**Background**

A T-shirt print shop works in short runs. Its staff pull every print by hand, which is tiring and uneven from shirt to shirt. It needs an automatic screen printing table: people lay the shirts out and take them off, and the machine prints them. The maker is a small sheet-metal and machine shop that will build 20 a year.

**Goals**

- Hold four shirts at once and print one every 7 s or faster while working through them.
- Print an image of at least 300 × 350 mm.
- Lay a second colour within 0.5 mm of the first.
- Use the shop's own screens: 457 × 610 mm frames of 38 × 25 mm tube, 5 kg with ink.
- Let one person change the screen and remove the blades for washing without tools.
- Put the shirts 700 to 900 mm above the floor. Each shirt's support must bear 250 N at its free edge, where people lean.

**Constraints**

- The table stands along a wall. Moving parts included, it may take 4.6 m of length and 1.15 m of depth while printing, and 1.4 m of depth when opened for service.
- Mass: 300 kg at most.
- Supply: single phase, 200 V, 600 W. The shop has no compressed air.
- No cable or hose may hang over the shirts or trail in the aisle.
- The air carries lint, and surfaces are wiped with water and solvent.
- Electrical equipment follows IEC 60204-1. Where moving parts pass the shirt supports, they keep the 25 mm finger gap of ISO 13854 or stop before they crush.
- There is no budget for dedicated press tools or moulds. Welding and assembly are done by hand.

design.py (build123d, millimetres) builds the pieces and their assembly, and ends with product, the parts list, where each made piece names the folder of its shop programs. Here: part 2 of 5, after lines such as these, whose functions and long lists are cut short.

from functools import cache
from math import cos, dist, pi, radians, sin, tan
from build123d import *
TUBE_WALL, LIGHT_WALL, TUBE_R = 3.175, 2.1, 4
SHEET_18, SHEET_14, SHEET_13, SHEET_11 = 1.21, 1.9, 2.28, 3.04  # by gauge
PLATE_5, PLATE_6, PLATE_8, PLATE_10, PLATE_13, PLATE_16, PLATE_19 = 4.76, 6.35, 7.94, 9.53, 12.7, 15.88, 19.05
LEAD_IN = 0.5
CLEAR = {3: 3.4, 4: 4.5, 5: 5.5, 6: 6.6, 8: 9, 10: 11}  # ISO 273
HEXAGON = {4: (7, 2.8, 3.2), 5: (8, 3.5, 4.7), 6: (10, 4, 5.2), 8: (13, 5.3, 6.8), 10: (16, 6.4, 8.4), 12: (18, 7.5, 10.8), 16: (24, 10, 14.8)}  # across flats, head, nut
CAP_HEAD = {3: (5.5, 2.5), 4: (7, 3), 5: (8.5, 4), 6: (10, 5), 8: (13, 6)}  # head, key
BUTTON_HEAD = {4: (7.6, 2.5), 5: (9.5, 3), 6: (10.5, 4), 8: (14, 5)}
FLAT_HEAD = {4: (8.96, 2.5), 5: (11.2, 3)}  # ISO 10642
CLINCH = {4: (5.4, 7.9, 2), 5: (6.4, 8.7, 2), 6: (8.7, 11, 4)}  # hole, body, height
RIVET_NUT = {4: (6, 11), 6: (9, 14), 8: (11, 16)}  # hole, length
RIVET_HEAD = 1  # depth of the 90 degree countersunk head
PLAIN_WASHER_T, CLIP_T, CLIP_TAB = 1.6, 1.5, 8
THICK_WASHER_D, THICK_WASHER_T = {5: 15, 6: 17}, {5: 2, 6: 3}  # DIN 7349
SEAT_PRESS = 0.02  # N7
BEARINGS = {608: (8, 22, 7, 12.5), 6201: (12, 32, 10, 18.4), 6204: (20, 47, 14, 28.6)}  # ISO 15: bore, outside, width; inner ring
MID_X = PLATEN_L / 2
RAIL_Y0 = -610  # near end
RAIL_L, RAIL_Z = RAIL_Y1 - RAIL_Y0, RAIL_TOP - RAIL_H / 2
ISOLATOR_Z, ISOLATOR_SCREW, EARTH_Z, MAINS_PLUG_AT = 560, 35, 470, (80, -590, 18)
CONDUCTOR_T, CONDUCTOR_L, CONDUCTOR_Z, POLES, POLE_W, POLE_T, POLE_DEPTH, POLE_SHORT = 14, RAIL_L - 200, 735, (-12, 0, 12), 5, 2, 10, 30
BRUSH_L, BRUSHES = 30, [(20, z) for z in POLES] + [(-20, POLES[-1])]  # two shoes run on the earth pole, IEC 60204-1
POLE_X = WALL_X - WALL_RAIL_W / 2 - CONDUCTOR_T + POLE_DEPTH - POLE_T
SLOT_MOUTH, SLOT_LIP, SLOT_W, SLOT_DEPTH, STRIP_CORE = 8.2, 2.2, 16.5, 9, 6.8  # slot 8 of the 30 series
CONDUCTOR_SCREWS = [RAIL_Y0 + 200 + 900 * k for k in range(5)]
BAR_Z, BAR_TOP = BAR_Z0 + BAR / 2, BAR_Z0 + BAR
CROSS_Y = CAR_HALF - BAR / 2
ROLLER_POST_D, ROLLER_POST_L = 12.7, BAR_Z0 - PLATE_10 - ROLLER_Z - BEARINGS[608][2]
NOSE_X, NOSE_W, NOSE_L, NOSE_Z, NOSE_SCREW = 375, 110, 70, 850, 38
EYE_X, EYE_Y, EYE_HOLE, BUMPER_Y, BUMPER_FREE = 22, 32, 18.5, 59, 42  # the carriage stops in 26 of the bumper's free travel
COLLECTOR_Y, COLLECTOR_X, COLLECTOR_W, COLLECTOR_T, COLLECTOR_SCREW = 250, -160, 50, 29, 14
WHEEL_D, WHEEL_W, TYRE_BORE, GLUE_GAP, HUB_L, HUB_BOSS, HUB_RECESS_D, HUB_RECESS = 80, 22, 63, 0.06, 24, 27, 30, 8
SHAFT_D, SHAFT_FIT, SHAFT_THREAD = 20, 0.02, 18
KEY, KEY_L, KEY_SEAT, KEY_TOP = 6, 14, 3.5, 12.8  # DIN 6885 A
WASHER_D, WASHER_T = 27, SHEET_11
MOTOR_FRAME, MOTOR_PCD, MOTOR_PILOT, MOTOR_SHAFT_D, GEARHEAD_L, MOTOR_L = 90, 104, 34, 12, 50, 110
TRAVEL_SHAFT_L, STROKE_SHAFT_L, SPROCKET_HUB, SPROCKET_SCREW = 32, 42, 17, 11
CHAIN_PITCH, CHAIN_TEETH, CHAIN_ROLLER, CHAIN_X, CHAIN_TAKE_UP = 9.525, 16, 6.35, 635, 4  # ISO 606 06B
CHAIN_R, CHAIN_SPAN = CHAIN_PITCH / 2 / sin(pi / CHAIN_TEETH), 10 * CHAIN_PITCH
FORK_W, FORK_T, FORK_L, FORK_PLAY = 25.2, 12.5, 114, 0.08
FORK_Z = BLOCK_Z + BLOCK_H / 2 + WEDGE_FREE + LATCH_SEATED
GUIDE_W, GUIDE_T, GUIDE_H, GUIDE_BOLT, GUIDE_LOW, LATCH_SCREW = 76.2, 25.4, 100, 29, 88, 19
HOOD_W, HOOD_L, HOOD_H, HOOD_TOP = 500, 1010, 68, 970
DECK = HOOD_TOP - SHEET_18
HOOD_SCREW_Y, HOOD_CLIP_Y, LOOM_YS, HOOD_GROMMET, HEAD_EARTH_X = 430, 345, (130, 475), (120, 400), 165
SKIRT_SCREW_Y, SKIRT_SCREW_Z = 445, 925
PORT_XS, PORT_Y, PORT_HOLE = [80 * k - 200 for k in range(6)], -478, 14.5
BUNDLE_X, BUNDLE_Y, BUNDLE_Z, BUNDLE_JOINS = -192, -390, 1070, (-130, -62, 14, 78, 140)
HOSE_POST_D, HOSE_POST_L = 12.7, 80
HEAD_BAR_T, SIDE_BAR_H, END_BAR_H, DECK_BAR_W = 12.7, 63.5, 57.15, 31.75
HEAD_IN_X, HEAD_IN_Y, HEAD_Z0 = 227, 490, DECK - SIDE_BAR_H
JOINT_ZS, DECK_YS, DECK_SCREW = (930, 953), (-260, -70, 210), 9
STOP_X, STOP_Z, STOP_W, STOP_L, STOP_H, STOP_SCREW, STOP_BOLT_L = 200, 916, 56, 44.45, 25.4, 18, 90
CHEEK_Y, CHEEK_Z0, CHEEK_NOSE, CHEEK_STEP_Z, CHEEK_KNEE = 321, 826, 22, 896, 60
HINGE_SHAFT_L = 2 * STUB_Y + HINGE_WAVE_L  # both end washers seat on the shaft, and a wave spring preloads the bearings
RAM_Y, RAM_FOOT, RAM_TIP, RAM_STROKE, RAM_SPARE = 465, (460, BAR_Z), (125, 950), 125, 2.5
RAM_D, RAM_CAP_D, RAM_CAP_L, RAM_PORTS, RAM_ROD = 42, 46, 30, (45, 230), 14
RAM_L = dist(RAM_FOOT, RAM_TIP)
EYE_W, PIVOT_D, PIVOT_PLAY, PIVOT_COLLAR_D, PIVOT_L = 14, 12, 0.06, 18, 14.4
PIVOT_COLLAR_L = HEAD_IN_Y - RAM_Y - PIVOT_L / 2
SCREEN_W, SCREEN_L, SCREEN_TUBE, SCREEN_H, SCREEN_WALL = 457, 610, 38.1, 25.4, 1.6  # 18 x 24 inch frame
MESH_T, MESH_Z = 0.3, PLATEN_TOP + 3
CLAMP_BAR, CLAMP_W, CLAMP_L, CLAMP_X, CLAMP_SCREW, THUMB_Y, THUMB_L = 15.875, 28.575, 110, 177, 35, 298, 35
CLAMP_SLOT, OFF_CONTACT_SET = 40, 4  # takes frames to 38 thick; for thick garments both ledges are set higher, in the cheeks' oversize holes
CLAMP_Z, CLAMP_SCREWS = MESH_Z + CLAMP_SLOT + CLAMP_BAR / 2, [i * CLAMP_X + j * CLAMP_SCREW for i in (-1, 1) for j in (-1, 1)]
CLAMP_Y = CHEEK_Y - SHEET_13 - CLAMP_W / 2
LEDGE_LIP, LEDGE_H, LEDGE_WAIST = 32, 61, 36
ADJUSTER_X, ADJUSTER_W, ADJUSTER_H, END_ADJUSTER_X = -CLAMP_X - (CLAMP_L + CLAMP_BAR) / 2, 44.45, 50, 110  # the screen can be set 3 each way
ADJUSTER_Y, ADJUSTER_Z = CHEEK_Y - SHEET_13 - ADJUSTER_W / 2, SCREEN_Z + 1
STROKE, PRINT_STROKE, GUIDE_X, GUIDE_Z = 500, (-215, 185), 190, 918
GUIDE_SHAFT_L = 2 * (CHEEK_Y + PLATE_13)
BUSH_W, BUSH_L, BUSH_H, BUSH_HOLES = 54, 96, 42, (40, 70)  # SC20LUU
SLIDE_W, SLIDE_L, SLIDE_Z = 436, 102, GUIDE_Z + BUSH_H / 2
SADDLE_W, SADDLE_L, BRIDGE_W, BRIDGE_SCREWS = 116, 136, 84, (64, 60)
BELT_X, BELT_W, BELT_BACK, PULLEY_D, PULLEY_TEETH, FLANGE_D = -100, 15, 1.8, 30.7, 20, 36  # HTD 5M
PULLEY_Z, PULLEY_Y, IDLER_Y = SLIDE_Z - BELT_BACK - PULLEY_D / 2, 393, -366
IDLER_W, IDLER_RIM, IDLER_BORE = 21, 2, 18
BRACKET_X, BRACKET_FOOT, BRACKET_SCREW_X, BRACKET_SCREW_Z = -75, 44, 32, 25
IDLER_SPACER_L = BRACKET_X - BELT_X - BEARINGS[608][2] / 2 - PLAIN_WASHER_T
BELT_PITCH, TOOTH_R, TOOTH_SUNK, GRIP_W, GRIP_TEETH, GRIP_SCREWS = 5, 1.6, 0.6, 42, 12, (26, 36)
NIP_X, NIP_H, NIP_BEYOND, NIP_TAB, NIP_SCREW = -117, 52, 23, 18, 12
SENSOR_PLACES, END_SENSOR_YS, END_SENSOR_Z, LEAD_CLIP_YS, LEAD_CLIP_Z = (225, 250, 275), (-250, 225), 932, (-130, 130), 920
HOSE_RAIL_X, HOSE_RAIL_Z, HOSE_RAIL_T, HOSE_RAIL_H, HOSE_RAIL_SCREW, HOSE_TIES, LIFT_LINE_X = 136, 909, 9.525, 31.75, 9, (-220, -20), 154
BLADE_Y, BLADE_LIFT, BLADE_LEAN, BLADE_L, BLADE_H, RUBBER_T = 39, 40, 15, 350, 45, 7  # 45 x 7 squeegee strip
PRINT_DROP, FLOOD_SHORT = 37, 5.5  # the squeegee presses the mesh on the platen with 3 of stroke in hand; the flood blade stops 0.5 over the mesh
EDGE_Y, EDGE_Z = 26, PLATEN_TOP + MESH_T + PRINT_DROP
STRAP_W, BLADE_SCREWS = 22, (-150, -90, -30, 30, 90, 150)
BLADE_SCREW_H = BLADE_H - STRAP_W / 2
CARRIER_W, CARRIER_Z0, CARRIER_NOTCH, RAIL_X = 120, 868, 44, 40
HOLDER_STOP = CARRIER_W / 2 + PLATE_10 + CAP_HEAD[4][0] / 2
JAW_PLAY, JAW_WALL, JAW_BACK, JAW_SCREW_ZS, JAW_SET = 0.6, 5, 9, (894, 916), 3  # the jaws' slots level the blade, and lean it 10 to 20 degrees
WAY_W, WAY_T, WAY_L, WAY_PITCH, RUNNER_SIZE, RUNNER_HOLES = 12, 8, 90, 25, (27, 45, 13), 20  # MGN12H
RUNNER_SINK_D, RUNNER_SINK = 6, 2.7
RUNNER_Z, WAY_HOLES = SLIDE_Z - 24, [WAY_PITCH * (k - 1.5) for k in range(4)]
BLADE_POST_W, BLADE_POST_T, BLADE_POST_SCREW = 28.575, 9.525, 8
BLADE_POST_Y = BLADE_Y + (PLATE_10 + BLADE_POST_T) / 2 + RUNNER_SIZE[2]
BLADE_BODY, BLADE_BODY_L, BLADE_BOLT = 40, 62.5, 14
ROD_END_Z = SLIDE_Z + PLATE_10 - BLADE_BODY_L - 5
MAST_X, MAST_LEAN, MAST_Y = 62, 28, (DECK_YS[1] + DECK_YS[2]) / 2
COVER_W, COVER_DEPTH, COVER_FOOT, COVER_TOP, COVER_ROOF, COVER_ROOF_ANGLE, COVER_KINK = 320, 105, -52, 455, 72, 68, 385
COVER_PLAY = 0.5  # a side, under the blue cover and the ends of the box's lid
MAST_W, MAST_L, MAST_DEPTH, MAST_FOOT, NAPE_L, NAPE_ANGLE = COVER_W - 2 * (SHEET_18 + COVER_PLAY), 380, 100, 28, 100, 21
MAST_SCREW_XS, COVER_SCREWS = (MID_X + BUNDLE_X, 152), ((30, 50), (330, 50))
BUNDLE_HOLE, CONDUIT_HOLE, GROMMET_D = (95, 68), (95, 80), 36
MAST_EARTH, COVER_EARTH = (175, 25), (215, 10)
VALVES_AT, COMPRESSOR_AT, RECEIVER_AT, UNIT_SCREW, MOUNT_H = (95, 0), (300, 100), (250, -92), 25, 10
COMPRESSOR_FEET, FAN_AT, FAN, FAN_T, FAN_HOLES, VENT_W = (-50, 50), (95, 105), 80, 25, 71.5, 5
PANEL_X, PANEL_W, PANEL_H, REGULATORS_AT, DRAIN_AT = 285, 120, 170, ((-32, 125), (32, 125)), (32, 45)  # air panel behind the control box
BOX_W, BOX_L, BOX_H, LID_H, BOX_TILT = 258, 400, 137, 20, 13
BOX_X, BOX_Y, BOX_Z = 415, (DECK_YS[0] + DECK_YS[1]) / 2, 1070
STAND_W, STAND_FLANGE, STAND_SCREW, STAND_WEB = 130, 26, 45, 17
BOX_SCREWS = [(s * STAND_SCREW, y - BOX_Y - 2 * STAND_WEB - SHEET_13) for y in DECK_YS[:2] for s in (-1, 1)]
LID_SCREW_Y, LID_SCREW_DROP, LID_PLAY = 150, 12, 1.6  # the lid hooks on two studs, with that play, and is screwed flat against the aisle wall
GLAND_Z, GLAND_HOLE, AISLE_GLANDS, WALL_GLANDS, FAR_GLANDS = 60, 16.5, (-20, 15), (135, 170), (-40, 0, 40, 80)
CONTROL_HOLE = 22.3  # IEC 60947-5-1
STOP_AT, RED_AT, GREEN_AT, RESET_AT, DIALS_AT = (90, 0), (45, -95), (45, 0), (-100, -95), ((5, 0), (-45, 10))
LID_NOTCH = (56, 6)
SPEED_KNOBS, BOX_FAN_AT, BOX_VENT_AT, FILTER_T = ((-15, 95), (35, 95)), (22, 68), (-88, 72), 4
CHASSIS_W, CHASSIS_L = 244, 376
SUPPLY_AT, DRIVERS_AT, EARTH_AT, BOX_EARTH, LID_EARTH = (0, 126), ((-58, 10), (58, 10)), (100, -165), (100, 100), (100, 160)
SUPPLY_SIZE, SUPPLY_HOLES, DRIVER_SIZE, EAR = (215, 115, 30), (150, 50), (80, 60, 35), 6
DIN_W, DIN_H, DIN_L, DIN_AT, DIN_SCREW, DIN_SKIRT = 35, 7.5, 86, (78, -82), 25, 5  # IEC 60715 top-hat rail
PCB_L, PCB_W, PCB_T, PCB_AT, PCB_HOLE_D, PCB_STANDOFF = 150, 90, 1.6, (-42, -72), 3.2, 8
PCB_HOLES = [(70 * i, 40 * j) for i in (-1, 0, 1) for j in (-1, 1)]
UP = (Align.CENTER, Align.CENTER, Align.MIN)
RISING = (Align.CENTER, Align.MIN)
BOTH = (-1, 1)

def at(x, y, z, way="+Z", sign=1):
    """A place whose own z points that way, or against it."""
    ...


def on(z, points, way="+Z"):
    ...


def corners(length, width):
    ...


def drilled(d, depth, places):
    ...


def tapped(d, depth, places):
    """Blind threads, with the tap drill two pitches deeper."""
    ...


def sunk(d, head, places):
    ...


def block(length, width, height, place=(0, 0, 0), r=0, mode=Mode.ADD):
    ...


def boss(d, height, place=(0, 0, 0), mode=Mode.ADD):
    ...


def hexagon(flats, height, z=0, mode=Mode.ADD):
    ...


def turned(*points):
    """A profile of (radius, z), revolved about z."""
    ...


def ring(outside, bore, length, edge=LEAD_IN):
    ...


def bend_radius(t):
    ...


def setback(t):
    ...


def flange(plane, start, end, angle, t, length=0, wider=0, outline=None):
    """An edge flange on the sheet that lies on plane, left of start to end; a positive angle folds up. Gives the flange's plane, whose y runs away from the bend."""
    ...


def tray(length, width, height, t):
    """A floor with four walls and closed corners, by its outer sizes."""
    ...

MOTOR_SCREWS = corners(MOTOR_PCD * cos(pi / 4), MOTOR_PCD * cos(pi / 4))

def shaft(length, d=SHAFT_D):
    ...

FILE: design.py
def make_side_bar():
    with BuildPart() as bar:
        block(HEAD_BAR_T, 2 * (HEAD_IN_Y + HEAD_BAR_T), -SIDE_BAR_H)
        drilled(CLEAR[6], HEAD_BAR_T, [at(HEAD_BAR_T / 2, y, z - DECK, "+X") for y, z in FRAME_SCREWS])
        drilled(CLEAR[5], HEAD_BAR_T, [at(HEAD_BAR_T / 2, y + s * DECK_SCREW, -HEAD_BAR_T / 2, "+X") for y in DECK_YS for s in BOTH])
        drilled(4, HEAD_BAR_T, [at(HEAD_BAR_T / 2, s * y, END_SENSOR_Z - DECK, "+X") for s in BOTH for y in SENSOR_PLACES])
        drilled(5, HEAD_BAR_T, [at(HEAD_BAR_T / 2, y, LEAD_CLIP_Z - DECK, "+X") for y in LEAD_CLIP_YS])
        drilled(4, HEAD_BAR_T, [at(HEAD_BAR_T / 2, s * SKIRT_SCREW_Y, SKIRT_SCREW_Z - DECK, "+X") for s in BOTH])
        tapped(5, 11, [at(0, y, 0) for y in (-HOOD_SCREW_Y, HOOD_CLIP_Y, HOOD_SCREW_Y, *LOOM_YS)])
    return bar.part


FRAME_SCREWS = [(s * (y + HEAD_BAR_T / 2), z) for y in (CHEEK_Y, HEAD_IN_Y) for s in BOTH for z in JOINT_ZS]
STOP_SCREW_XS = [i * STOP_X + j * STOP_SCREW for i in BOTH for j in BOTH]


def make_end_bar():
    with BuildPart() as bar:
        block(2 * HEAD_IN_X, HEAD_BAR_T, END_BAR_H)
        tapped(6, 15, [at(s * HEAD_IN_X, 0, z - HEAD_Z0, "+X", s) for s in BOTH for z in JOINT_ZS])
        drilled(6, HEAD_BAR_T, [at(x, HEAD_BAR_T / 2, STOP_Z - HEAD_Z0, "+Y") for x in STOP_SCREW_XS])
        drilled(8, HEAD_BAR_T, [at(RAM_TIP[0] - MID_X, HEAD_BAR_T / 2, RAM_TIP[1] - HEAD_Z0, "+Y")])
    return bar.part


def make_deck_bar():
    with BuildPart() as bar:
        block(2 * HEAD_IN_X, DECK_BAR_W, -HEAD_BAR_T)
        tapped(5, 14, [at(i * HEAD_IN_X, j * DECK_SCREW, -HEAD_BAR_T / 2, "+X", i) for i in BOTH for j in BOTH])
        drilled(6, HEAD_BAR_T, [at(x - MID_X, 0, 0) for x in (*MAST_SCREW_XS, BOX_X - STAND_SCREW, BOX_X + STAND_SCREW)])
    return bar.part


def make_hose_rail():
    with BuildPart() as bar:
        Box(HOSE_RAIL_T, 2 * CHEEK_Y, HOSE_RAIL_H)
        tapped(5, 14, [at(0, i * CHEEK_Y, j * HOSE_RAIL_SCREW, "+Y", i) for i in BOTH for j in BOTH])
    return bar.part


def make_stop_block():
    with BuildPart() as part:
        block(STOP_W, STOP_L, STOP_H, (0, STOP_L / 2, -STOP_H / 2))
        drilled(10, STOP_H, [at(0, CROSS_Y - HEAD_IN_Y - HEAD_BAR_T, STOP_H / 2)])
        drilled(CLEAR[6], STOP_L, [at(s * STOP_SCREW, STOP_L, 0, "+Y") for s in BOTH])
    return part.part


def make_hinge_shaft():
    with BuildPart() as part:
        shaft(HINGE_SHAFT_L)
        chamfer(part.edges().filter_by(GeomType.CIRCLE).group_by(SortBy.RADIUS)[-1], 0.3)
    return part.part


def make_guide_shaft():
    with BuildPart() as part:
        shaft(GUIDE_SHAFT_L)
        chamfer(part.edges().filter_by(GeomType.CIRCLE).group_by(SortBy.RADIUS)[-1], 0.3)
    return part.part


def make_pivot_bush():
    r, collar, c, top = (PIVOT_D - PIVOT_PLAY) / 2, PIVOT_COLLAR_D / 2, 0.3, PIVOT_COLLAR_L + PIVOT_L
    with BuildPart() as bush:
        turned((4.1, 0), (collar - c, 0), (collar, c), (collar, PIVOT_COLLAR_L), (r, PIVOT_COLLAR_L), (r, top - c), (r - c, top), (4.1, top))
    return bush.part


MAST_SCREWS = [(x - MID_X, y) for y in DECK_YS[1:] for x in MAST_SCREW_XS]
STAND_SCREWS = [(BOX_X - MID_X + s * STAND_SCREW, y) for y in DECK_YS[:2] for s in BOTH]
HOOD_SCREWS = corners(2 * HEAD_IN_X + HEAD_BAR_T, 2 * HOOD_SCREW_Y)
HOOD_CLIPS = [(s * (HEAD_IN_X + HEAD_BAR_T / 2), y) for s, y in ((-1, HOOD_CLIP_Y), (1, LOOM_YS[0]), (1, HOOD_CLIP_Y), (1, LOOM_YS[1]), (-1, LOOM_YS[1]))]
PANEL_SCREWS = [(BOX_X - MID_X + s * STAND_SCREW, DECK_YS[2]) for s in BOTH]
SKIRT_GAP = HOOD_W / 2 - SHEET_18 - HEAD_IN_X - HEAD_BAR_T
HOSE_POSTS = [(BUNDLE_X, -CHEEK_Y - PLATE_13 / 2), (BUNDLE_X, DECK_YS[0])]


def make_hood():
    """Lies on its top face, as it is folded."""
    t = SHEET_18

    def roof(points):
        return [at(x, -y, t) for x, y in points]

    with BuildPart() as hood:
        tray(HOOD_W, HOOD_L, HOOD_H, t)
        for s in BOTH:
            block(STOP_W + 2, HOOD_L, HOOD_H, (s * STOP_X, 0, HOOD_TOP - STOP_Z - STOP_H / 2 - 1), mode=Mode.SUBTRACT)
        drilled(CLEAR[5], t, roof(HOOD_SCREWS + HOOD_CLIPS))
        drilled(CLEAR[6], t, roof(MAST_SCREWS + STAND_SCREWS + PANEL_SCREWS + HOSE_POSTS))
        drilled(CLEAR[4], t, roof([(HEAD_EARTH_X, CHEEK_Y + PLATE_13 / 2)]))
        drilled(CLEAR[4] + 0.5, HOOD_W, [at(HOOD_W / 2, s * SKIRT_SCREW_Y, HOOD_TOP - SKIRT_SCREW_Z, "+X") for s in BOTH])
        drilled(PORT_HOLE, t, roof([(x, PORT_Y) for x in PORT_XS]))
        drilled(GROMMET_D, t, roof([HOOD_GROMMET]))
    return hood.part


def make_hose_post():
    with BuildPart() as post:
        boss(HOSE_POST_D, HOSE_POST_L)
        tapped(6, 12, [at(0, 0, HOSE_POST_L), at(0, 0, 0, "-Z")])
    return post.part


# Screen holder and screen

def make_screen_ledge():
    t, back, half = SHEET_13, setback(SHEET_13), CLAMP_BAR / 2 - ADJUSTER_X
    with BuildPart() as ledge:
        block(2 * half, LEDGE_H - back, t, (0, (LEDGE_H + back) / 2, 0))
        block(CARRIER_W + 50, LEDGE_H, t, (0, LEDGE_WAIST + LEDGE_H / 2, 0), r=8, mode=Mode.SUBTRACT)
        flange(Plane.XY, (-half, back), (half, back), 90, t, LEDGE_LIP - back)
        drilled(CLEAR[6], t, [at(x, CLAMP_Z - MESH_Z + t, t) for x in (ADJUSTER_X, *CLAMP_SCREWS, -ADJUSTER_X)])
        drilled(CLINCH[6][0], t, [at(END_ADJUSTER_X, ADJUSTER_Z - MESH_Z + t, t)])
    return ledge.part


def make_clamp_bar():
    with BuildPart() as bar:
        Box(CLAMP_L, CLAMP_W, CLAMP_BAR)
        drilled(6, CLAMP_W, [at(s * CLAMP_SCREW, CLAMP_W / 2, 0, "+Y") for s in BOTH])
        drilled(6, CLAMP_BAR, [at(0, CLAMP_Y - THUMB_Y, CLAMP_BAR / 2)])
    return bar.part


def make_adjuster_block():
    with BuildPart() as part:
        block(CLAMP_BAR, ADJUSTER_W, -ADJUSTER_H, (0, 0, CLAMP_BAR / 2))
        tapped(6, 15, [at(0, s * ADJUSTER_W / 2, 0, "+Y", s) for s in BOTH])
        drilled(6, CLAMP_BAR, [at(CLAMP_BAR / 2, 0, ADJUSTER_Z - CLAMP_Z, "+X")])
    return part.part


def mitred_tube(length):
    with BuildSketch(Plane.YZ) as section:
        Rectangle(SCREEN_TUBE, SCREEN_H)
        Rectangle(SCREEN_TUBE - 2 * SCREEN_WALL, SCREEN_H - 2 * SCREEN_WALL, mode=Mode.SUBTRACT)
    extrude(section.sketch, length / 2, both=True)
    with BuildSketch() as plan:
        Trapezoid(length, SCREEN_TUBE, 45)
    extrude(plan.sketch, SCREEN_TUBE, both=True, mode=Mode.INTERSECT)


def make_screen_side():
    with BuildPart() as bar:
        mitred_tube(SCREEN_L)
    return bar.part


def make_screen_end():
    with BuildPart() as bar:
        mitred_tube(SCREEN_W)
    return bar.part


def make_screen_mesh():
    with BuildPart() as mesh:  # as trimmed after gluing, without the margin that the stretcher grips
        block(SCREEN_W - 4, SCREEN_L - 4, MESH_T, r=3)
    return mesh.part


# Stroke and blades

BUSH_SCREWS = [(s * GUIDE_X + x, y) for s in BOTH for x, y in corners(*BUSH_HOLES)]
BLADE_BOLTS = [(s * BLADE_BOLT, side * BLADE_Y + s * BLADE_BOLT) for side in BOTH for s in BOTH]
BLADE_POST_SCREWS = [(x + s * BLADE_POST_SCREW, y) for x, y in corners(2 * RAIL_X, 2 * BLADE_POST_Y) for s in BOTH]
RUNNER_SCREWS = [(s * RAIL_X + x, RUNNER_Z - ROD_END_Z + y) for s in BOTH for x, y in corners(RUNNER_HOLES, RUNNER_HOLES)]


def make_slide_plate():
    with BuildPart() as plate:
        with BuildSketch() as outline:
            Rectangle(SLIDE_W, SLIDE_L)
            Rectangle(SADDLE_W, SADDLE_L)
            with Locations(*[(0, s * (BLADE_Y + BLADE_BODY / 2 - 1)) for s in BOTH]):
                Rectangle(BLADE_BODY + 2, 2 * BLADE_BODY, mode=Mode.SUBTRACT)
            fillet(outline.vertices(), 3)
        extrude(amount=PLATE_10)
        drilled(CLEAR[6], PLATE_10, on(PLATE_10, BUSH_SCREWS))
        drilled(CLEAR[5], PLATE_10, on(PLATE_10, BLADE_POST_SCREWS))
        drilled(5, PLATE_10, on(PLATE_10, [(BELT_X + x, y) for x, y in corners(*GRIP_SCREWS)] + corners(*BRIDGE_SCREWS)))
    return plate.part


def make_cylinder_bridge():
    """Both blade cylinders hang from it, through the slide plate."""
    screws = on(PLATE_5, BLADE_BOLTS + corners(*BRIDGE_SCREWS))
    with BuildPart() as bridge:
        with BuildSketch() as outline:
            Rectangle(BRIDGE_W, BRIDGE_W)
            Rectangle(BLADE_BODY + 8, 2 * BLADE_Y + BLADE_BODY + 8)
            fillet(outline.vertices(), 3)
        extrude(amount=PLATE_5)
        drilled(CLEAR[5], PLATE_5, screws)
        sunk(CLEAR[5], FLAT_HEAD[5][0], screws)
    return bridge.part


def make_blade_post():
    """Hangs under the slide plate and carries a guide rail."""
    with BuildPart() as post:
        Box(BLADE_POST_W, WAY_L, BLADE_POST_T, align=UP)
        drilled(CLEAR[4], BLADE_POST_T, [at(0, y, BLADE_POST_T) for y in WAY_HOLES])
        tapped(5, 12, [at(s * BLADE_POST_SCREW, WAY_L / 2, BLADE_POST_T / 2, "+Y") for s in BOTH])
    return post.part


def make_blade_carrier():
    """Rides on two runner blocks, round its cylinder; its origin is level with the rod's shoulder."""
    low, high = CARRIER_Z0 - ROD_END_Z, RUNNER_Z + RUNNER_HOLES - ROD_END_Z
    screws = on(PLATE_10, RUNNER_SCREWS)
    with BuildPart() as carrier:
        block(CARRIER_W, high - low, PLATE_10, (0, (high + low) / 2, 0), r=3)
        block(CARRIER_NOTCH, 2 * high, PLATE_10, (0, high, 0), r=4, mode=Mode.SUBTRACT)
        drilled(CLEAR[3], PLATE_10, screws)
        drilled(RUNNER_SINK_D, RUNNER_SINK, screws)
        drilled(CLEAR[6], -low, [at(0, 0, PLATE_10 / 2, "+Y")])
        tapped(5, 11, [at(s * CARRIER_W / 2, z - ROD_END_Z, PLATE_10 / 2, "+X", s) for s in BOTH for z in JAW_SCREW_ZS])
    return carrier.part


def make_blade_jaw():
    """The holder slides through it from the aisle. Its origin is the printing edge, and x points away from the other blade."""
    pack, stem = RUBBER_T + 2 * PLATE_6 + JAW_PLAY, BLADE_Y - EDGE_Y
    pivot, lock = [z - EDGE_Z for z in JAW_SCREW_ZS]
    mouth = Rot(0, 0, BLADE_LEAN) * Pos(pack / 2 - PLATE_6, BLADE_SCREW_H - JAW_PLAY / 2)
    with BuildPart() as jaw:
        with BuildSketch():
            with Locations(mouth * Pos((JAW_BACK - JAW_WALL) / 2, 0)):
                RectangleRounded(pack + JAW_WALL + JAW_BACK, STRAP_W + 2 * JAW_WALL, 3)
            with Locations((stem, BLADE_H + 1)):
                RectangleRounded(20, lock + 9 - BLADE_H, 3, align=RISING)
            with Locations(mouth):
                Rectangle(pack, STRAP_W + JAW_PLAY, mode=Mode.SUBTRACT)
                Rectangle(RUBBER_T + 3, STRAP_W, align=(Align.CENTER, Align.MAX), mode=Mode.SUBTRACT)
            with Locations((stem, pivot)):
                SlotCenterToCenter(JAW_SET, 7, rotation=90, mode=Mode.SUBTRACT)
            with Locations((stem, lock)):
                Circle(4.75, mode=Mode.SUBTRACT)
        extrude(amount=PLATE_10)
        drilled(6, JAW_BACK, [mouth * at(pack / 2 + JAW_BACK, JAW_PLAY / 2, PLATE_10 / 2, "+X")])
    return jaw.part


def make_belt_grip():
    with BuildPart() as grip:  # takes six teeth of each end of the belt
        block(GRIP_W, GRIP_TEETH * BELT_PITCH, PLATE_6)
        drilled(2 * TOOTH_R, GRIP_W, [at(GRIP_W / 2, BELT_PITCH * (k - (GRIP_TEETH - 1) / 2), PLATE_6 - TOOTH_SUNK, "+X") for k in range(GRIP_TEETH)])
        drilled(CLEAR[5], PLATE_6, on(PLATE_6, corners(*GRIP_SCREWS)))
    return grip.part


def pulley_bracket(reach, beyond, height):
    """An angle whose origin is the pulley's axis; its foot lies reach away along -y."""
    t, heel = PLATE_5, setback(PLATE_5) - reach
    with BuildSketch(Plane((0, heel, 0))) as web:
        Rectangle(height, beyond - heel, align=RISING)
        fillet(web.vertices().group_by(Axis.Y)[-1], 5)
    extrude(web.sketch, t)
    flange(Plane.XY, (-height / 2, heel), (height / 2, heel), 90, t, BRACKET_FOOT - setback(t))
    drilled(CLEAR[6], t, [at(s * BRACKET_SCREW_Z, t - reach, BRACKET_SCREW_X, "+Y") for s in BOTH])


def make_motor_bracket():
    with BuildPart() as bracket:
        pulley_bracket(PULLEY_Y - CHEEK_Y - PLATE_13, MOTOR_FRAME / 2, MOTOR_FRAME)
        drilled(MOTOR_PILOT + 0.4, PLATE_5, [at(0, 0, PLATE_5)])
        drilled(CLEAR[6], PLATE_5, on(PLATE_5, MOTOR_SCREWS))
    return bracket.part


def make_idler_bracket():
    with BuildPart() as bracket:
        pulley_bracket(-IDLER_Y - CHEEK_Y - PLATE_13, 22, 2 * BRACKET_SCREW_Z + 22)
        with BuildSketch():
            SlotOverall(19, CLEAR[8], rotation=90)
        extrude(amount=PLATE_5, mode=Mode.SUBTRACT)
    return bracket.part


def nip_guard(reach):
    """Covers a belt wheel whose axis lies reach from the cheek; y runs away from the cheek."""
    t, back, r = SHEET_18, setback(SHEET_18), bend_radius(SHEET_18)
    half, end, wall = NIP_H / 2 - back, reach + NIP_BEYOND - back, BRACKET_X - NIP_X - back - 2
    block(2 * half, end - back, t, (0, (end + back) / 2, 0))
    flange(Plane.XY, (half, end), (-half, end), 90, t, wall)
    for s in BOTH:
        flange(Plane.XY, *[(s * half, back), (s * half, end)][::s], 90, t, wall)
    flange(Plane.XY, (-half, back), (half, back), -90, t, NIP_TAB - r)
    drilled(CLEAR[5], t, [at(s * NIP_SCREW, t, -NIP_SCREW, "+Y") for s in BOTH])


def make_pulley_guard():
    with BuildPart() as guard:
        nip_guard(PULLEY_Y - CHEEK_Y - PLATE_13)
    return guard.part


def make_idler_guard():
    with BuildPart() as guard:
        nip_guard(-IDLER_Y - CHEEK_Y - PLATE_13)
    return guard.part


def make_idler():
    r, rim, seat, half, floor = PULLEY_D / 2, FLANGE_D / 2, (BEARINGS[608][1] - SEAT_PRESS / 2) / 2, IDLER_W / 2, -BEARINGS[608][2] / 2
    with BuildPart() as idler:
        turned((seat + LEAD_IN, half), (seat, half - LEAD_IN), (seat, floor), (IDLER_BORE / 2, floor), (IDLER_BORE / 2, -half), (rim, -half),
               (rim, IDLER_RIM - half), (r, IDLER_RIM - half), (r, half - IDLER_RIM), (rim, half - IDLER_RIM), (rim, half))
        with PolarLocations(r - TOOTH_SUNK, PULLEY_TEETH):
            Cylinder(TOOTH_R, IDLER_W - 2 * IDLER_RIM, mode=Mode.SUBTRACT)
    return idler.part


def make_idler_spacer():
    with BuildPart() as spacer:
        boss(ROLLER_POST_D, IDLER_SPACER_L)
        Hole(ROLLER_POST_D / 2 - LIGHT_WALL)
    return spacer.part


def make_blade_holder():
    """The flat bar behind a blade. Its stop screw sits in the hole toward the aisle."""
    with BuildPart() as holder:
        block(BLADE_L, STRAP_W, PLATE_6, r=4)
        drilled(5, PLATE_6, [at(x, 0, PLATE_6) for x in BLADE_SCREWS])
        drilled(4, PLATE_6, [at(s * HOLDER_STOP, 0, PLATE_6) for s in BOTH])
    return holder.part


def make_squeegee():
    with BuildPart() as blade:
        block(BLADE_L, BLADE_H, RUBBER_T, (0, BLADE_H / 2, 0))
        drilled(CLEAR[6], RUBBER_T, [at(x, BLADE_SCREW_H, RUBBER_T) for x in BLADE_SCREWS])
    return blade.part


def make_flood_blade():
    high = BLADE_H - OFF_CONTACT_SET
    with BuildPart() as blade:
        block(BLADE_L, high - FLOOD_SHORT, SHEET_13, (0, (high + FLOOD_SHORT) / 2, 0), r=4)
        with BuildSketch():
            with Locations(*[(x, BLADE_SCREW_H - OFF_CONTACT_SET / 2) for x in BLADE_SCREWS]):
                SlotCenterToCenter(OFF_CONTACT_SET, CLEAR[5], rotation=90)
        extrude(amount=SHEET_13, mode=Mode.SUBTRACT)
    return blade.part


def make_flood_packing():
    """Makes the flood blade up to the squeegee's thickness."""
    with BuildPart() as packing:
        block(BLADE_L, STRAP_W, PLATE_5, r=4)
        drilled(CLEAR[5], PLATE_5, [at(x, 0, PLATE_5) for x in BLADE_SCREWS])
    return packing.part


def make_blade_strap():
    screws = [at(x, 0, PLATE_6) for x in BLADE_SCREWS]
    with BuildPart() as strap:
        block(BLADE_L, STRAP_W, PLATE_6, r=4)
        drilled(CLEAR[5], PLATE_6, screws)
        sunk(CLEAR[5], FLAT_HEAD[5][0], screws)
    return strap.part


# Mast and blue cover: x runs up the slope, z toward the aisle

def make_mast():
    t, back, lean = SHEET_14, setback(SHEET_14), radians(MAST_LEAN)
    half = MAST_W / 2 - back

    def sole(z):
        return (back - z * sin(lean)) / cos(lean)

    start, toe = sole(back) + 4, 28
    with BuildPart() as mast:
        block(MAST_L - start, 2 * half, t, ((MAST_L + start) / 2, 0, 0))
        for s in BOTH:
            cheek = [(start, 0, back), (MAST_L, 0, back), (MAST_L, 0, MAST_DEPTH), (sole(MAST_DEPTH), 0, MAST_DEPTH), (sole(toe), 0, toe)]
            side = flange(Plane.XY, *[(MAST_L, s * half), (start, s * half)][::s], 90, t, outline=cheek)
            edge = [tuple(side.to_local_coords(Vector(p)))[:2] for p in cheek[3:]]
            flange(side, *edge[::s], 90, t, MAST_FOOT)
        drilled(CLEAR[6], t, [MAST.inverse() * HEAD * Pos(x, y, HOOD_TOP + t) for x, y in MAST_SCREWS])
        drilled(CLEAR[5], t, on(t, UNIT_SCREWS))
        drilled(CLINCH[4][0], MAST_W, [at(x, MAST_W / 2, z, "+Y") for x, z in COVER_SCREWS])
        drilled(GROMMET_D, MAST_W, [at(BUNDLE_HOLE[0], MAST_W / 2, BUNDLE_HOLE[1], "+Y")])
        drilled(CLEAR[4], t, on(t, FAN_SCREWS))
        drilled(4, t, on(t, [MAST_EARTH]))
        with BuildSketch(Plane((*FAN_AT, 0))) as inlet:
            with GridLocations(0, 9, 1, 7):
                SlotOverall(FAN - 10, VENT_W)
        extrude(inlet.sketch, t, mode=Mode.SUBTRACT)
        nape = flange(Plane.XY, (MAST_L, -half), (MAST_L, half), NAPE_ANGLE, t, NAPE_L)
        with BuildSketch(nape) as outlet:
            with Locations((0, NAPE_L / 2)), GridLocations(14, 0, 20, 1):
                SlotOverall(NAPE_L - 30, VENT_W, rotation=90)
        extrude(outlet.sketch, t, dir=nape.z_dir, mode=Mode.SUBTRACT)
    return mast.part


UNIT_SCREWS = [(x, y + s * UNIT_SCREW) for x, y in (VALVES_AT, RECEIVER_AT, *[(COMPRESSOR_AT[0] + x, COMPRESSOR_AT[1]) for x in COMPRESSOR_FEET]) for s in BOTH]
FAN_SCREWS = [(FAN_AT[0] + x, FAN_AT[1] + y) for x, y in corners(FAN_HOLES, FAN_HOLES)]


def make_mast_clamp():
    """Holds a foot of the mast down right up to its bend."""
    span = MAST_SCREW_XS[1] - MAST_SCREW_XS[0]
    with BuildPart() as clamp:
        block(span + 26, MAST_FOOT - 1, PLATE_6, (span / 2, 0, 0), r=3)
        drilled(CLEAR[6], PLATE_6, on(PLATE_6, [(0, 0), (span, 0)]))
    return clamp.part


def make_blue_cover():
    t, r, roof = SHEET_18, bend_radius(SHEET_18), radians(COVER_ROOF_ANGLE)
    half, deep = COVER_W / 2 - setback(t), t - COVER_DEPTH
    cheek = [(COVER_FOOT, 0, -r), (COVER_TOP, 0, -r), (COVER_TOP + COVER_ROOF * cos(roof), 0, -COVER_ROOF * sin(roof)), (COVER_KINK, 0, deep),
             (COVER_FOOT + COVER_DEPTH * tan(radians(MAST_LEAN)), 0, deep)]
    with BuildPart() as cover:
        block(COVER_TOP - COVER_FOOT, 2 * half, t, ((COVER_TOP + COVER_FOOT) / 2, 0, 0))
        for s in BOTH:
            flange(Plane.XY, *[(COVER_TOP, s * half), (COVER_FOOT, s * half)][::s], -90, t, outline=cheek)
        flange(Plane.XY, (COVER_TOP, -half), (COVER_TOP, half), -COVER_ROOF_ANGLE, t, COVER_ROOF - 2, wider=r - 0.3)
        drilled(CLEAR[4], COVER_W, [at(x, COVER_W / 2, z + deep, "+Y") for x, z in COVER_SCREWS])
        with BuildSketch(Plane.XZ):  # lets the cover off with the tubes in place
            with Locations((BUNDLE_HOLE[0], deep)):
                SlotCenterToCenter(2 * BUNDLE_HOLE[1], GROMMET_D + 8, rotation=90)
        extrude(amount=COVER_W, both=True, mode=Mode.SUBTRACT)
        drilled(GROMMET_D, t, on(t, [CONDUIT_HOLE]))
        drilled(4, t, on(t, [COVER_EARTH]))
    return cover.part


REGULATOR_SCREWS = [(x, y + s * UNIT_SCREW) for x, y in REGULATORS_AT for s in BOTH]


def make_air_panel():
    """Stands on the hood and faces the aisle."""
    t, back, half = SHEET_13, setback(SHEET_13), PANEL_W / 2
    with BuildPart() as panel:
        block(PANEL_W, PANEL_H - back, t, (0, (PANEL_H + back) / 2, 0))
        fillet(panel.edges().filter_by(Axis.Z).group_by(Axis.Y)[-1], 8)
        flange(Plane.XY, (-half, back), (half, back), 90, t, BOX_X + STAND_SCREW + 10 - PANEL_X)
        drilled(CLEAR[6], t, [at(0, t, x + MID_X - PANEL_X, "+Y") for x, _ in PANEL_SCREWS])
        drilled(CLEAR[5], t, on(t, REGULATOR_SCREWS))
        drilled(PORT_HOLE, t, on(t, [DRAIN_AT]))
    return panel.part


# Control box

def make_box_stand():
    t, back, tilt, half = SHEET_13, setback(SHEET_13), radians(BOX_TILT), STAND_W / 2
    rise = BOX_Z - HOOD_TOP
    low, high = [(s * half, rise - back / cos(tilt) - s * half * tan(tilt)) for s in (1, -1)]
    with BuildPart() as stand:
        with BuildSketch():
            Polygon((-half, back), (half, back), low, high, align=None)
        extrude(amount=t)
        flange(Plane.XY, (-half, back), (half, back), -90, t, STAND_FLANGE)
        flange(Plane.XY, low, high, 90, t, STAND_FLANGE)
        drilled(CLEAR[6], t, [at(s * STAND_SCREW, t, -STAND_WEB, "+Y") for s in BOTH])
        drilled(CLINCH[5][0], t, [Pos(0, rise, 0) * Rot(0, 0, -BOX_TILT) * at(s * STAND_SCREW, 0, STAND_WEB + t, "+Y") for s in BOTH])
    return stand.part


GLANDS = ([at(BOX_W / 2, y, GLAND_Z, "+X") for y in AISLE_GLANDS] + [at(-BOX_W / 2, y, GLAND_Z, "-X") for y in WALL_GLANDS]
          + [at(x, BOX_L / 2, GLAND_Z, "+Y") for x in FAR_GLANDS])
LID_STUDS, LID_SCREWS = [[at(i * BOX_W / 2, j * LID_SCREW_Y, BOX_H - LID_SCREW_DROP, "+X", i) for j in BOTH] for i in BOTH]
CONTROLS = (STOP_AT, RED_AT, GREEN_AT, RESET_AT, *DIALS_AT)
KNOBS = [at(x, BOX_L / 2, z, "+Y") for x, z in SPEED_KNOBS]
BOX_FAN = at(-BOX_W / 2, *BOX_FAN_AT, "-X")
DRIVER_SCREWS = [(x + s * (DRIVER_SIZE[0] / 2 + EAR), y) for x, y in DRIVERS_AT for s in BOTH]
DIN_SCREWS = [(DIN_AT[0] + s * DIN_SCREW, DIN_AT[1]) for s in BOTH]
SUPPLY_SCREWS = [(SUPPLY_AT[0] + x, SUPPLY_AT[1] + y) for x, y in corners(*SUPPLY_HOLES)]
PCB_SCREWS = [(PCB_AT[0] + x, PCB_AT[1] + y) for x, y in PCB_HOLES]


def make_control_box():
    with BuildPart() as box:
        tray(BOX_W, BOX_L, BOX_H - setback(SHEET_18), SHEET_18)
        drilled(CLEAR[5], SHEET_18, on(SHEET_18, BOX_SCREWS))
        drilled(GLAND_HOLE, SHEET_18, GLANDS)
        drilled(CLINCH[4][0], SHEET_18, LID_SCREWS)
        drilled(4, SHEET_18, LID_STUDS)
        drilled(4, SHEET_18, [at(BOX_EARTH[0], BOX_L / 2, BOX_EARTH[1], "+Y")])
        drilled(CONTROL_HOLE, SHEET_18, KNOBS)
        drilled(FAN - 4, SHEET_18, [BOX_FAN])
        drilled(CLEAR[4], SHEET_18, [BOX_FAN * place for place in on(0, corners(FAN_HOLES, FAN_HOLES))])
        with BuildSketch(Plane.XZ.offset(-BOX_L / 2)):
            with Locations(BOX_VENT_AT), GridLocations(8, 0, 7, 1):
                SlotOverall(FAN - 4, VENT_W - 1, rotation=90)
        extrude(amount=SHEET_18, mode=Mode.SUBTRACT)
    return box.part

def make_box_lid():
    """Lies on its top face, as it is folded."""
    t, wide, long = SHEET_18, BOX_W + 2 * SHEET_18 + LID_PLAY, BOX_L + 2 * (SHEET_18 + COVER_PLAY)
    with BuildPart() as lid:
        tray(wide, long, LID_H, t)
        with BuildSketch(Plane.XZ.offset(-long / 2)):  # finger notch in the near skirt
            with Locations((0, LID_H)):
                RectangleRounded(LID_NOTCH[0], 2 * LID_NOTCH[1], 4)
        extrude(amount=t, mode=Mode.SUBTRACT)
        drilled(CONTROL_HOLE, t, [at(x, -y, t) for x, y in CONTROLS])
        drilled(4, t, [at(LID_EARTH[0], -LID_EARTH[1], t)])
        drilled(CLEAR[4] + 0.5, wide, [at(wide / 2, s * LID_SCREW_Y, LID_SCREW_DROP, "+X") for s in BOTH])
    return lid.part


def make_chassis():
    with BuildPart() as plate:
        block(CHASSIS_W, CHASSIS_L, PLATE_5, r=6)
        drilled(CLEAR[5], PLATE_5, on(PLATE_5, BOX_SCREWS))
        drilled(4, PLATE_5, on(PLATE_5, DRIVER_SCREWS + DIN_SCREWS + [EARTH_AT]))
        with Locations(*on(0, SUPPLY_SCREWS, "-Z")):
            CounterSinkHole(CLEAR[4] / 2, 4.5, counter_sink_angle=90)
        drilled(3, PLATE_5, on(PLATE_5, PCB_SCREWS))
    return plate.part


def make_controller_board():
    with BuildPart() as board:
        block(PCB_L, PCB_W, PCB_T)
        drilled(PCB_HOLE_D, PCB_T, on(PCB_T, PCB_HOLES))
    return board.part


# Standard parts

def labelled(builder, name):
    part = builder.part
    part.label = name
    return part


def shank(d, length):
    turned((0, 0), (0, -length), (d / 2 - 0.5, -length), (d / 2, 0.5 - length), (d / 2, 0))


@cache
def make_cap_screw(d, length):
    head, key = CAP_HEAD[d]
    with BuildPart() as screw:
        boss(head, d)
        shank(d, length)
        hexagon(key, -0.55 * d, d, Mode.SUBTRACT)
    return labelled(screw, f"ISO4762 M{d}x{length}")


@cache
def make_button_screw(d, length):
    head, key = BUTTON_HEAD[d]
    with BuildPart() as screw:
        turned((0, 0), (head / 2, 0), (head / 2, 0.08 * d), (0.4 * head, 0.32 * d), (0.62 * key, 0.55 * d), (0, 0.55 * d))
        shank(d, length)
        hexagon(key, -0.35 * d, 0.55 * d, Mode.SUBTRACT)
    return labelled(screw, f"ISO7380 M{d}x{length}")


@cache
def make_bolt(d, length):
    with BuildPart() as bolt:
        hexagon(*HEXAGON[d][:2])
        shank(d, length)
    return labelled(bolt, f"ISO4017 M{d}x{length}")


@cache
def make_nut(d):
    flats, _, height = HEXAGON[d]
    with BuildPart() as nut:
        hexagon(flats, height)
        Hole(d / 2)
    return labelled(nut, f"ISO4032 M{d}")


def make_washer():
    with BuildPart() as washer:
        boss(16, PLAIN_WASHER_T)
        Hole(4.2)
    return labelled(washer, "ISO7089 M8")


def make_thick_washer(d):
    with BuildPart() as washer:
        boss(THICK_WASHER_D[d], THICK_WASHER_T[d])
        Hole(d / 2 + 0.2)
    return washer.part


def make_wave_spring(length):
    with BuildPart() as spring:  # drawn as the ring that it fills
        boss(WASHER_D, length)
        Hole(SHAFT_D / 2 + 0.2)
    return spring.part


def make_t_bolt():
    with BuildPart() as bolt:
        block(SLOT_W - 0.5, 8, 2.4)
        block(12, 8, 4)
        shank(8, 25)
    return bolt.part


def make_set_screw(d, length):
    with BuildPart() as screw:
        shank(d, length)
        hexagon(d / 2, -0.6 * d, 0, Mode.SUBTRACT)
    return labelled(screw, f"ISO4026 M{d}x{length}")


def make_wood_screw():
    with BuildPart() as screw:
        turned((0, 0), (0, -16), (0.15, -16), (2, -11.2), (2, -2), (4, 0))
    return labelled(screw, "WOOD 4x16")


def make_flat_screw(d, length):
    head, key = FLAT_HEAD[d]
    with BuildPart() as screw:
        turned((0, 0), (0, -length), (d / 2 - 0.4, -length), (d / 2, 0.4 - length), (d / 2, (d - head) / 2), (head / 2, 0))
        hexagon(key, -1.5, 0, Mode.SUBTRACT)
    return labelled(screw, f"ISO10642 M{d}x{length}")


def make_press_stud(d, length):
    with BuildPart() as stud:
        turned((0, 0), (d / 2, 0), (d / 2, length - 0.5), (d / 2 - 0.5, length), (0, length))
    return labelled(stud, f"STUD M{d}x{length}")


@cache
def make_clinch_nut(d):
    with BuildPart() as nut:
        boss(*CLINCH[d][1:])
        boss(CLINCH[d][0], 0.9, (0, 0, -0.9))
        Hole(d / 2)
    return labelled(nut, f"CLINCH M{d}")


@cache
def make_inner_ring(size):
    bore, _, width, race = BEARINGS[size]
    with BuildPart() as part:
        boss(race, width)
        Hole(bore / 2)
    return labelled(part, f"BEARING {size}")


@cache
def make_outer_ring(size):
    bore, outside, width, race = BEARINGS[size]
    with BuildPart() as part:
        rim, seal = (outside - race + bore) / 2, race / 2 + 0.1
        turned((seal, 0.3), (rim, 0.3), (rim, 0), (outside / 2, 0), (outside / 2, width), (rim, width), (rim, width - 0.3), (seal, width - 0.3))
    return labelled(part, f"BEARING {size}")


def make_gland():
    with BuildPart() as gland:
        turned((0, -8), (8, -8), (8, 3.5), (7.6, 3.5), (7.6, 5.5), (10.6, 5.5), (10.6, 19), (7.6, 25), (0, 25))
        hexagon(19, 3.5)
        Hole(5)
    return labelled(gland, "GLAND M16")


def make_rivet_nut(d):
    body, length = RIVET_NUT[d]
    with BuildPart() as nut:  # drawn without the bulge that setting raises
        turned((d / 2, 0), (d / 2, -length), (body / 2, -length), (body / 2, -RIVET_HEAD), (body / 2 + RIVET_HEAD, 0))
    return nut.part


def make_end_cap(width, height, wall):
    with BuildPart() as plug:  # its ribs are drawn as they lie in the tube
        block(width, height, 3, r=TUBE_R)
        block(width - 2 * wall - 3, height - 2 * wall - 3, -14)
        for z in (-4, -8, -12):
            block(width - 2 * wall + 0.08, height - 2 * wall + 0.08, 2, (0, 0, z), r=TUBE_R - wall)
        block(width - 2 * wall - 7, height - 2 * wall - 7, -14, mode=Mode.SUBTRACT)
    return plug.part


def clip_eye(d, run=0):
    return (run, CLIP_TAB + d / 2, CLIP_T + d / 2)


def make_p_clip(d):
    with BuildPart() as clip:
        block(10, 6 + clip_eye(d)[1], CLIP_T, (0, clip_eye(d)[1] / 2 - 3, 0))
        boss(d + 2 * CLIP_T - 0.2, 10, at(*clip_eye(d, -5), "+X"))
        drilled(d - 0.1, 10, [at(*clip_eye(d, 5), "+X")])
        Hole(CLEAR[5] / 2)
    return clip.part


def make_cable_tie(width, height):
    with BuildPart() as tie:
        block(width + 2.4, height + 2.4, 4.8, r=4.2)
        block(5, 7, 7, (width / 2 + 2.6, 0, -1.1))
        block(width, height, 4.8, r=3, mode=Mode.SUBTRACT)
    return tie.part


def make_thin_nut(d, flats, height):
    with BuildPart() as nut:
        hexagon(flats, height)
        Hole(d / 2)
    return nut.part


def make_thumb_screw(length):
    with BuildPart() as screw:
        turned((0, 0), (6, 0), (6, 6), (9, 6), (9, 11), (8, 12), (0, 12))
        shank(6, length)
    return screw.part


def make_key():
    with BuildPart() as key:
        with BuildSketch():
            SlotOverall(KEY_L, KEY)
        extrude(amount=KEY)
    return key.part


def make_levelling_foot():
    with BuildPart() as foot:
        turned((0, 0), (30, 0), (30, 8), (12, 17), (8, 17), (8, 100), (0, 100))
        hexagon(24, 8, 17)
    return foot.part


def make_buffer(d, height, thread):
    with BuildPart() as buffer:
        boss(d, height)
        fillet(buffer.edges().sort_by(Axis.Z)[-1], d / 8)
        shank(thread, 10)
    return buffer.part


def make_grommet(t):
    r = GROMMET_D / 2
    with BuildPart() as grommet:
        turned((r - 2.5, 2), (r - 2.5, -t - 1.5), (r + 2, -t - 1.5), (r + 2, -t), (r, -t), (r, 0), (r + 3, 0), (r + 2, 2))
    return grommet.part


def make_standoff():
    with BuildPart() as standoff:
        hexagon(5.5, PCB_STANDOFF)
        shank(3, 4)
        drilled(3, 6, [at(0, 0, PCB_STANDOFF)])
    return standoff.part


def make_skirt_spacer():
    with BuildPart() as spacer:
        hexagon(7, SKIRT_GAP)
        shank(4, 8)
        drilled(4, 7.5, [at(0, 0, SKIRT_GAP)])
    return spacer.part


def make_rubber_mount():
    with BuildPart() as mount:
        boss(20, MOUNT_H)
        shank(5, 8)
        drilled(5, 5, [at(0, 0, MOUNT_H)])
    return mount.part


def make_plunger():
    with BuildPart() as plunger:
        turned((0, 0), (1, 0), (1.75, JAW_PLAY), (3, JAW_PLAY), (3, 14), (0, 14))
        hexagon(3, -3, 14, Mode.SUBTRACT)
    return plunger.part


def make_tyre():
    with BuildPart() as tyre:
        ring(WHEEL_D, TYRE_BORE, WHEEL_W, edge=1.5)
    return tyre.part


# Bought drives

def make_gearmotor():
    with BuildPart() as motor:
        block(MOTOR_FRAME, MOTOR_FRAME, -GEARHEAD_L, r=6)
        block(MOTOR_FRAME - 4, MOTOR_FRAME - 4, -MOTOR_L, r=28)
        boss(MOTOR_PILOT, 3)
        drilled(MOTOR_SHAFT_D + 0.1, 33, [at(0, 0, 3)])
        drilled(6, 15, on(0, MOTOR_SCREWS))
    return motor.part


def keyed_bore(d, key, reach, z0, z1, mode=Mode.SUBTRACT):
    boss(d, z1 - z0, (0, 0, z0), mode)
    block(reach, key, z1 - z0, (reach / 2, 0, z0), mode=mode)


def make_motor_shaft(length):
    with BuildPart() as part:
        boss(MOTOR_SHAFT_D, 40, (0, 0, -29.9))
        keyed_bore(MOTOR_SHAFT_D, 4, 7.5, 10, length, Mode.ADD)
    return part.part


def make_sprocket(bore, key, reach):
    with BuildPart() as sprocket:
        with BuildSketch():
            Circle(CHAIN_R + 1.5)
            with PolarLocations(CHAIN_R, CHAIN_TEETH):
                Circle(CHAIN_ROLLER / 2 + 0.05, mode=Mode.SUBTRACT)
        extrude(amount=2.6, both=True)
        boss(34, SPROCKET_HUB)
        keyed_bore(bore, key, reach, -3, SPROCKET_HUB)
        drilled(5, 17, [at(0, -17, SPROCKET_SCREW, "-Y")])
    return sprocket.part


def make_chain():
    """Its side plates are drawn as two endless bands."""
    wrap = [(CHAIN_R * cos(2 * pi * k / CHAIN_TEETH), CHAIN_R * sin(2 * pi * k / CHAIN_TEETH)) for k in range(1, CHAIN_TEETH // 2)]
    rollers = [(x, s * (y + CHAIN_SPAN / 2)) for s in BOTH for x, y in wrap] + [(s * CHAIN_R, k * CHAIN_PITCH) for s in BOTH for k in range(-5, 6)]
    with BuildPart() as chain:
        with BuildSketch(Plane.XY.offset(2.9), Plane.XY.offset(-5.4)):
            SlotCenterToCenter(CHAIN_SPAN, 2 * CHAIN_R + 8.2, rotation=90)
            SlotCenterToCenter(CHAIN_SPAN, 2 * CHAIN_R - 8.2, rotation=90, mode=Mode.SUBTRACT)
        extrude(amount=2.5)
        with Locations(*rollers):
            Cylinder(CHAIN_ROLLER / 2, 6)
    return chain.part


def make_pulley():
    with BuildPart() as pulley:
        with BuildSketch():
            Circle(PULLEY_D / 2)
            with PolarLocations(PULLEY_D / 2 - TOOTH_SUNK, PULLEY_TEETH):
                Circle(TOOTH_R, mode=Mode.SUBTRACT)
        extrude(amount=IDLER_W / 2, both=True)
        for z in (-IDLER_W / 2, IDLER_W / 2 - IDLER_RIM):
            boss(FLANGE_D, IDLER_RIM, (0, 0, z))
        keyed_bore(MOTOR_SHAFT_D, 4, 7.8, -IDLER_W / 2, IDLER_W / 2)
        drilled(4, PULLEY_D / 2, [at(0, PULLEY_D / 2, 0, "+Y")])
    return pulley.part


def make_belt():
    with BuildPart() as belt:  # drawn without its teeth
        with BuildSketch():
            SlotCenterToCenter(PULLEY_Y - IDLER_Y, PULLEY_D + 2 * BELT_BACK, rotation=90)
            SlotCenterToCenter(PULLEY_Y - IDLER_Y, PULLEY_D, rotation=90, mode=Mode.SUBTRACT)
        extrude(amount=BELT_W / 2, both=True)
    return belt.part


def make_bushing_block():
    with BuildPart() as part:
        block(BUSH_W, BUSH_L, -14)
        block(BUSH_W - 14, BUSH_L, -BUSH_H)
        chamfer(part.edges().filter_by(Axis.Y).group_by(Axis.Z)[0], 6)
        drilled(SHAFT_D + 0.04, BUSH_L, [at(0, BUSH_L / 2, -BUSH_H / 2, "+Y")])
        drilled(6, 12, on(0, corners(*BUSH_HOLES)))
    return part.part


def make_lift_barrel():
    """Lies along x from its rear eye; the eye's axis is z."""
    with BuildPart() as barrel:
        with BuildSketch():
            SlotCenterPoint((15, 0), (0, 0), 26)
        extrude(amount=EYE_W / 2, both=True)
        boss(RAM_D, RAM_PORTS[1] - RAM_PORTS[0], at(RAM_PORTS[0], 0, 0, "+X"))
        for x in RAM_PORTS:
            boss(RAM_CAP_D, RAM_CAP_L, at(x - RAM_CAP_L / 2, 0, 0, "+X"))
        block(22, 14, 12, (RAM_PORTS[0], -27, -6))  # pilot check valve
        boss(12, 28, at(RAM_PORTS[1], 0, 0, "-Y"))  # breather
        drilled(RAM_ROD + 0.1, 185, [at(RAM_PORTS[1] + RAM_CAP_L / 2, 0, 0, "+X")])
        Hole(PIVOT_D / 2)
    return barrel.part


def make_lift_rod():
    with BuildPart() as rod:
        Cylinder(14, EYE_W)
        boss(13, 30, at(0, 0, 0, "-X"))
        boss(RAM_ROD, RAM_L - 94, at(-30, 0, 0, "-X"))
        Hole(PIVOT_D / 2)
    return rod.part


def make_latch_cylinder():
    with BuildPart() as body:
        block(36, 50, 40, r=8)
        drilled(10.1, 36, [at(0, 0, 0, "-Z")])
        drilled(CLEAR[5], 40, [at(0, s * LATCH_SCREW, 40) for s in BOTH])
    return body.part


def make_latch_rod():
    with BuildPart() as rod:
        boss(10, BAR_TOP + 36 - FORK_Z - FORK_L)
        shank(6, 10)
    return rod.part


def make_blade_cylinder():
    with BuildPart() as body:
        block(BLADE_BODY, BLADE_BODY, -BLADE_BODY_L, r=4)
        drilled(12.1, BLADE_BODY_L - 4, [at(0, 0, -BLADE_BODY_L, "-Z")])
        drilled(5, 12, [at(s * BLADE_BOLT, s * BLADE_BOLT, 0) for s in BOTH])
    return body.part


def make_blade_rod():
    with BuildPart() as rod:
        boss(12, SLIDE_Z + PLATE_10 - 4 - ROD_END_Z)
        drilled(6, 12, [at(0, 0, 0, "-Z")])
    return rod.part


def make_guide_rail():
    with BuildPart() as part:
        block(WAY_W, WAY_L, WAY_T)
        for s in BOTH:
            block(2, WAY_L, 2, (s * WAY_W / 2, 0, 4.5), mode=Mode.SUBTRACT)
        drilled(4, 6, [at(0, y, 0, "-Z") for y in WAY_HOLES])
    return part.part


def make_runner_block():
    width, length, height = RUNNER_SIZE
    with BuildPart() as runner:  # its rows of balls are drawn as two ribs
        block(width, length, height - 3, (0, 0, 3))
        block(WAY_W + 0.06, length, WAY_T + 0.03, mode=Mode.SUBTRACT)
        for s in BOTH:
            block(1.94, length, 1.94, (s * WAY_W / 2, 0, 4.53))
        drilled(3, 4, on(height, corners(RUNNER_HOLES, RUNNER_HOLES)))
    return runner.part


# Bought air units

def unit_foot(length, width, rows=(0,)):
    block(length, width, 12, r=3)
    drilled(5, 10, [at(x, s * UNIT_SCREW, 0, "-Z") for x in rows for s in BOTH])


def make_valve_block():
    with BuildPart() as valves:
        block(50, 92, 82, r=3)
        for k in range(4):
            block(96, 20, 40, (0, 24 * k - 36, 14), r=2)
        unit_foot(60, 110)
    return valves.part


def make_regulator(bowl):
    """Its y is up: the knob stands on top, and the filter's bowl hangs below."""
    with BuildPart() as regulator:
        unit_foot(36, 64)
        block(40, 40, 48, r=4)
        boss(30, 55 + bowl, at(0, -bowl, 30, "+Y"))
        boss(10, 12, at(0, -bowl, 30, "-Y"))
        boss(34, 14, (0, 0, 48))
    return regulator.part


def make_drain_cock():
    with BuildPart() as cock:
        hexagon(17, 26)
        boss(14, 16, (0, 0, -16))
        block(8, 8, 26, (0, 12, 10), r=2)
        boss(8, 20, at(0, 0, 20, "-Y"))
    return cock.part


def make_compressor():
    with BuildPart() as compressor:
        unit_foot(140, 70, COMPRESSOR_FEET)
        boss(84, 200, at(-100, 0, 45, "+X"))
        block(50, 110, 70, (72, -55, 14), r=6)
    return compressor.part


def make_receiver():
    with BuildPart() as receiver:
        boss(88, 250, at(-125, 0, 52, "+X"))
        fillet(receiver.edges().filter_by(GeomType.CIRCLE), 22)
        unit_foot(80, 66)
    return receiver.part


def make_bulkhead():
    with BuildPart() as elbow:
        hexagon(17, 4)
        boss(14, 27, (0, 0, -15))
        drilled(8, 8, [at(0, 0, 12)])
        drilled(5, 25, [at(0, 0, 12)])
        drilled(6, 7, [at(0, 7, -10.5, "+Y")])
    return elbow.part


def make_hose_ring():
    with BuildPart() as clip:
        boss(36, 10, at(-5, 0, 20, "+X"))
        boss(10, 4)
        shank(6, 10)
        drilled(31, 10, [at(5, 0, 20, "+X")])
    return clip.part


# Bought electrics

def make_conductor_rail():
    with BuildPart() as part:
        block(CONDUCTOR_T, CONDUCTOR_L, 62, (-CONDUCTOR_T / 2, RAIL_L / 2, -20))
        for z in POLES:
            block(2 * POLE_DEPTH, RAIL_L, POLE_W, (-CONDUCTOR_T, RAIL_L / 2, z - POLE_W / 2), mode=Mode.SUBTRACT)
        drilled(CLEAR[6], CONDUCTOR_T, [at(0, y - RAIL_Y0, RAIL_Z - CONDUCTOR_Z, "+X") for y in CONDUCTOR_SCREWS])
    return part.part


def make_conductor():
    with BuildPart() as strip:
        Box(POLE_T, CONDUCTOR_L - 2 * POLE_SHORT, POLE_W)
    return strip.part


def make_collector():
    with BuildPart() as collector:
        block(COLLECTOR_T, 80, 40, (COLLECTOR_T / 2, 0, -20), r=3)
        drilled(5, 10, [at(0, s * COLLECTOR_SCREW, 0, "-X") for s in BOTH])
    return collector.part


def make_collector_shoe():
    with BuildPart() as shoe:
        Box(POLE_X - COLLECTOR_X - COLLECTOR_T, BRUSH_L, POLE_W - 1, align=(Align.MAX, Align.CENTER, Align.CENTER))
    return shoe.part


def make_isolator():
    with BuildPart() as isolator:
        block(70, 120, 60, r=6)
        boss(40, 5, (0, 20, 60))
        block(8, 40, 20, (0, 20, 60), r=3)
        for x, s in ((0, -1), (-22, 1)):  # cord glands
            boss(20, 22, at(x, 60 * s, 30, "+Y", s))
        drilled(5, 10, [at(0, s * ISOLATOR_SCREW, 0, "-Z") for s in BOTH])
    return isolator.part


def make_mains_plug():
    with BuildPart() as plug:  # NEMA L6-15P
        turned((0, 0), (8, 0), (18, 22), (18, 60), (0, 60))
        with BuildSketch(Plane.XY.offset(60)):
            with PolarLocations(8.5, 3):
                Rectangle(1.6, 6.5)
        extrude(amount=17)
    return plug.part


def make_barrel_sensor(d, below, above, flats):
    """Its origin is the underside of its upper nut."""
    with BuildPart() as sensor:
        boss(d, below + above, (0, 0, -below))
        boss(d / 2, 8, (0, 0, above))
        hexagon(flats, 4)
    return sensor.part


def make_bumper():
    front = NOSE_L + BUMPER_FREE - BUMPER_Y
    with BuildPart() as bumper:
        block(NOSE_W, front + 10, -20, (0, front / 2 - 5, 0))
        fillet(bumper.edges().filter_by(Axis.X).group_by(Axis.Y)[-1], 8)
        drilled(6, 10, [at(s * NOSE_SCREW, 0, 0) for s in BOTH])
    return bumper.part
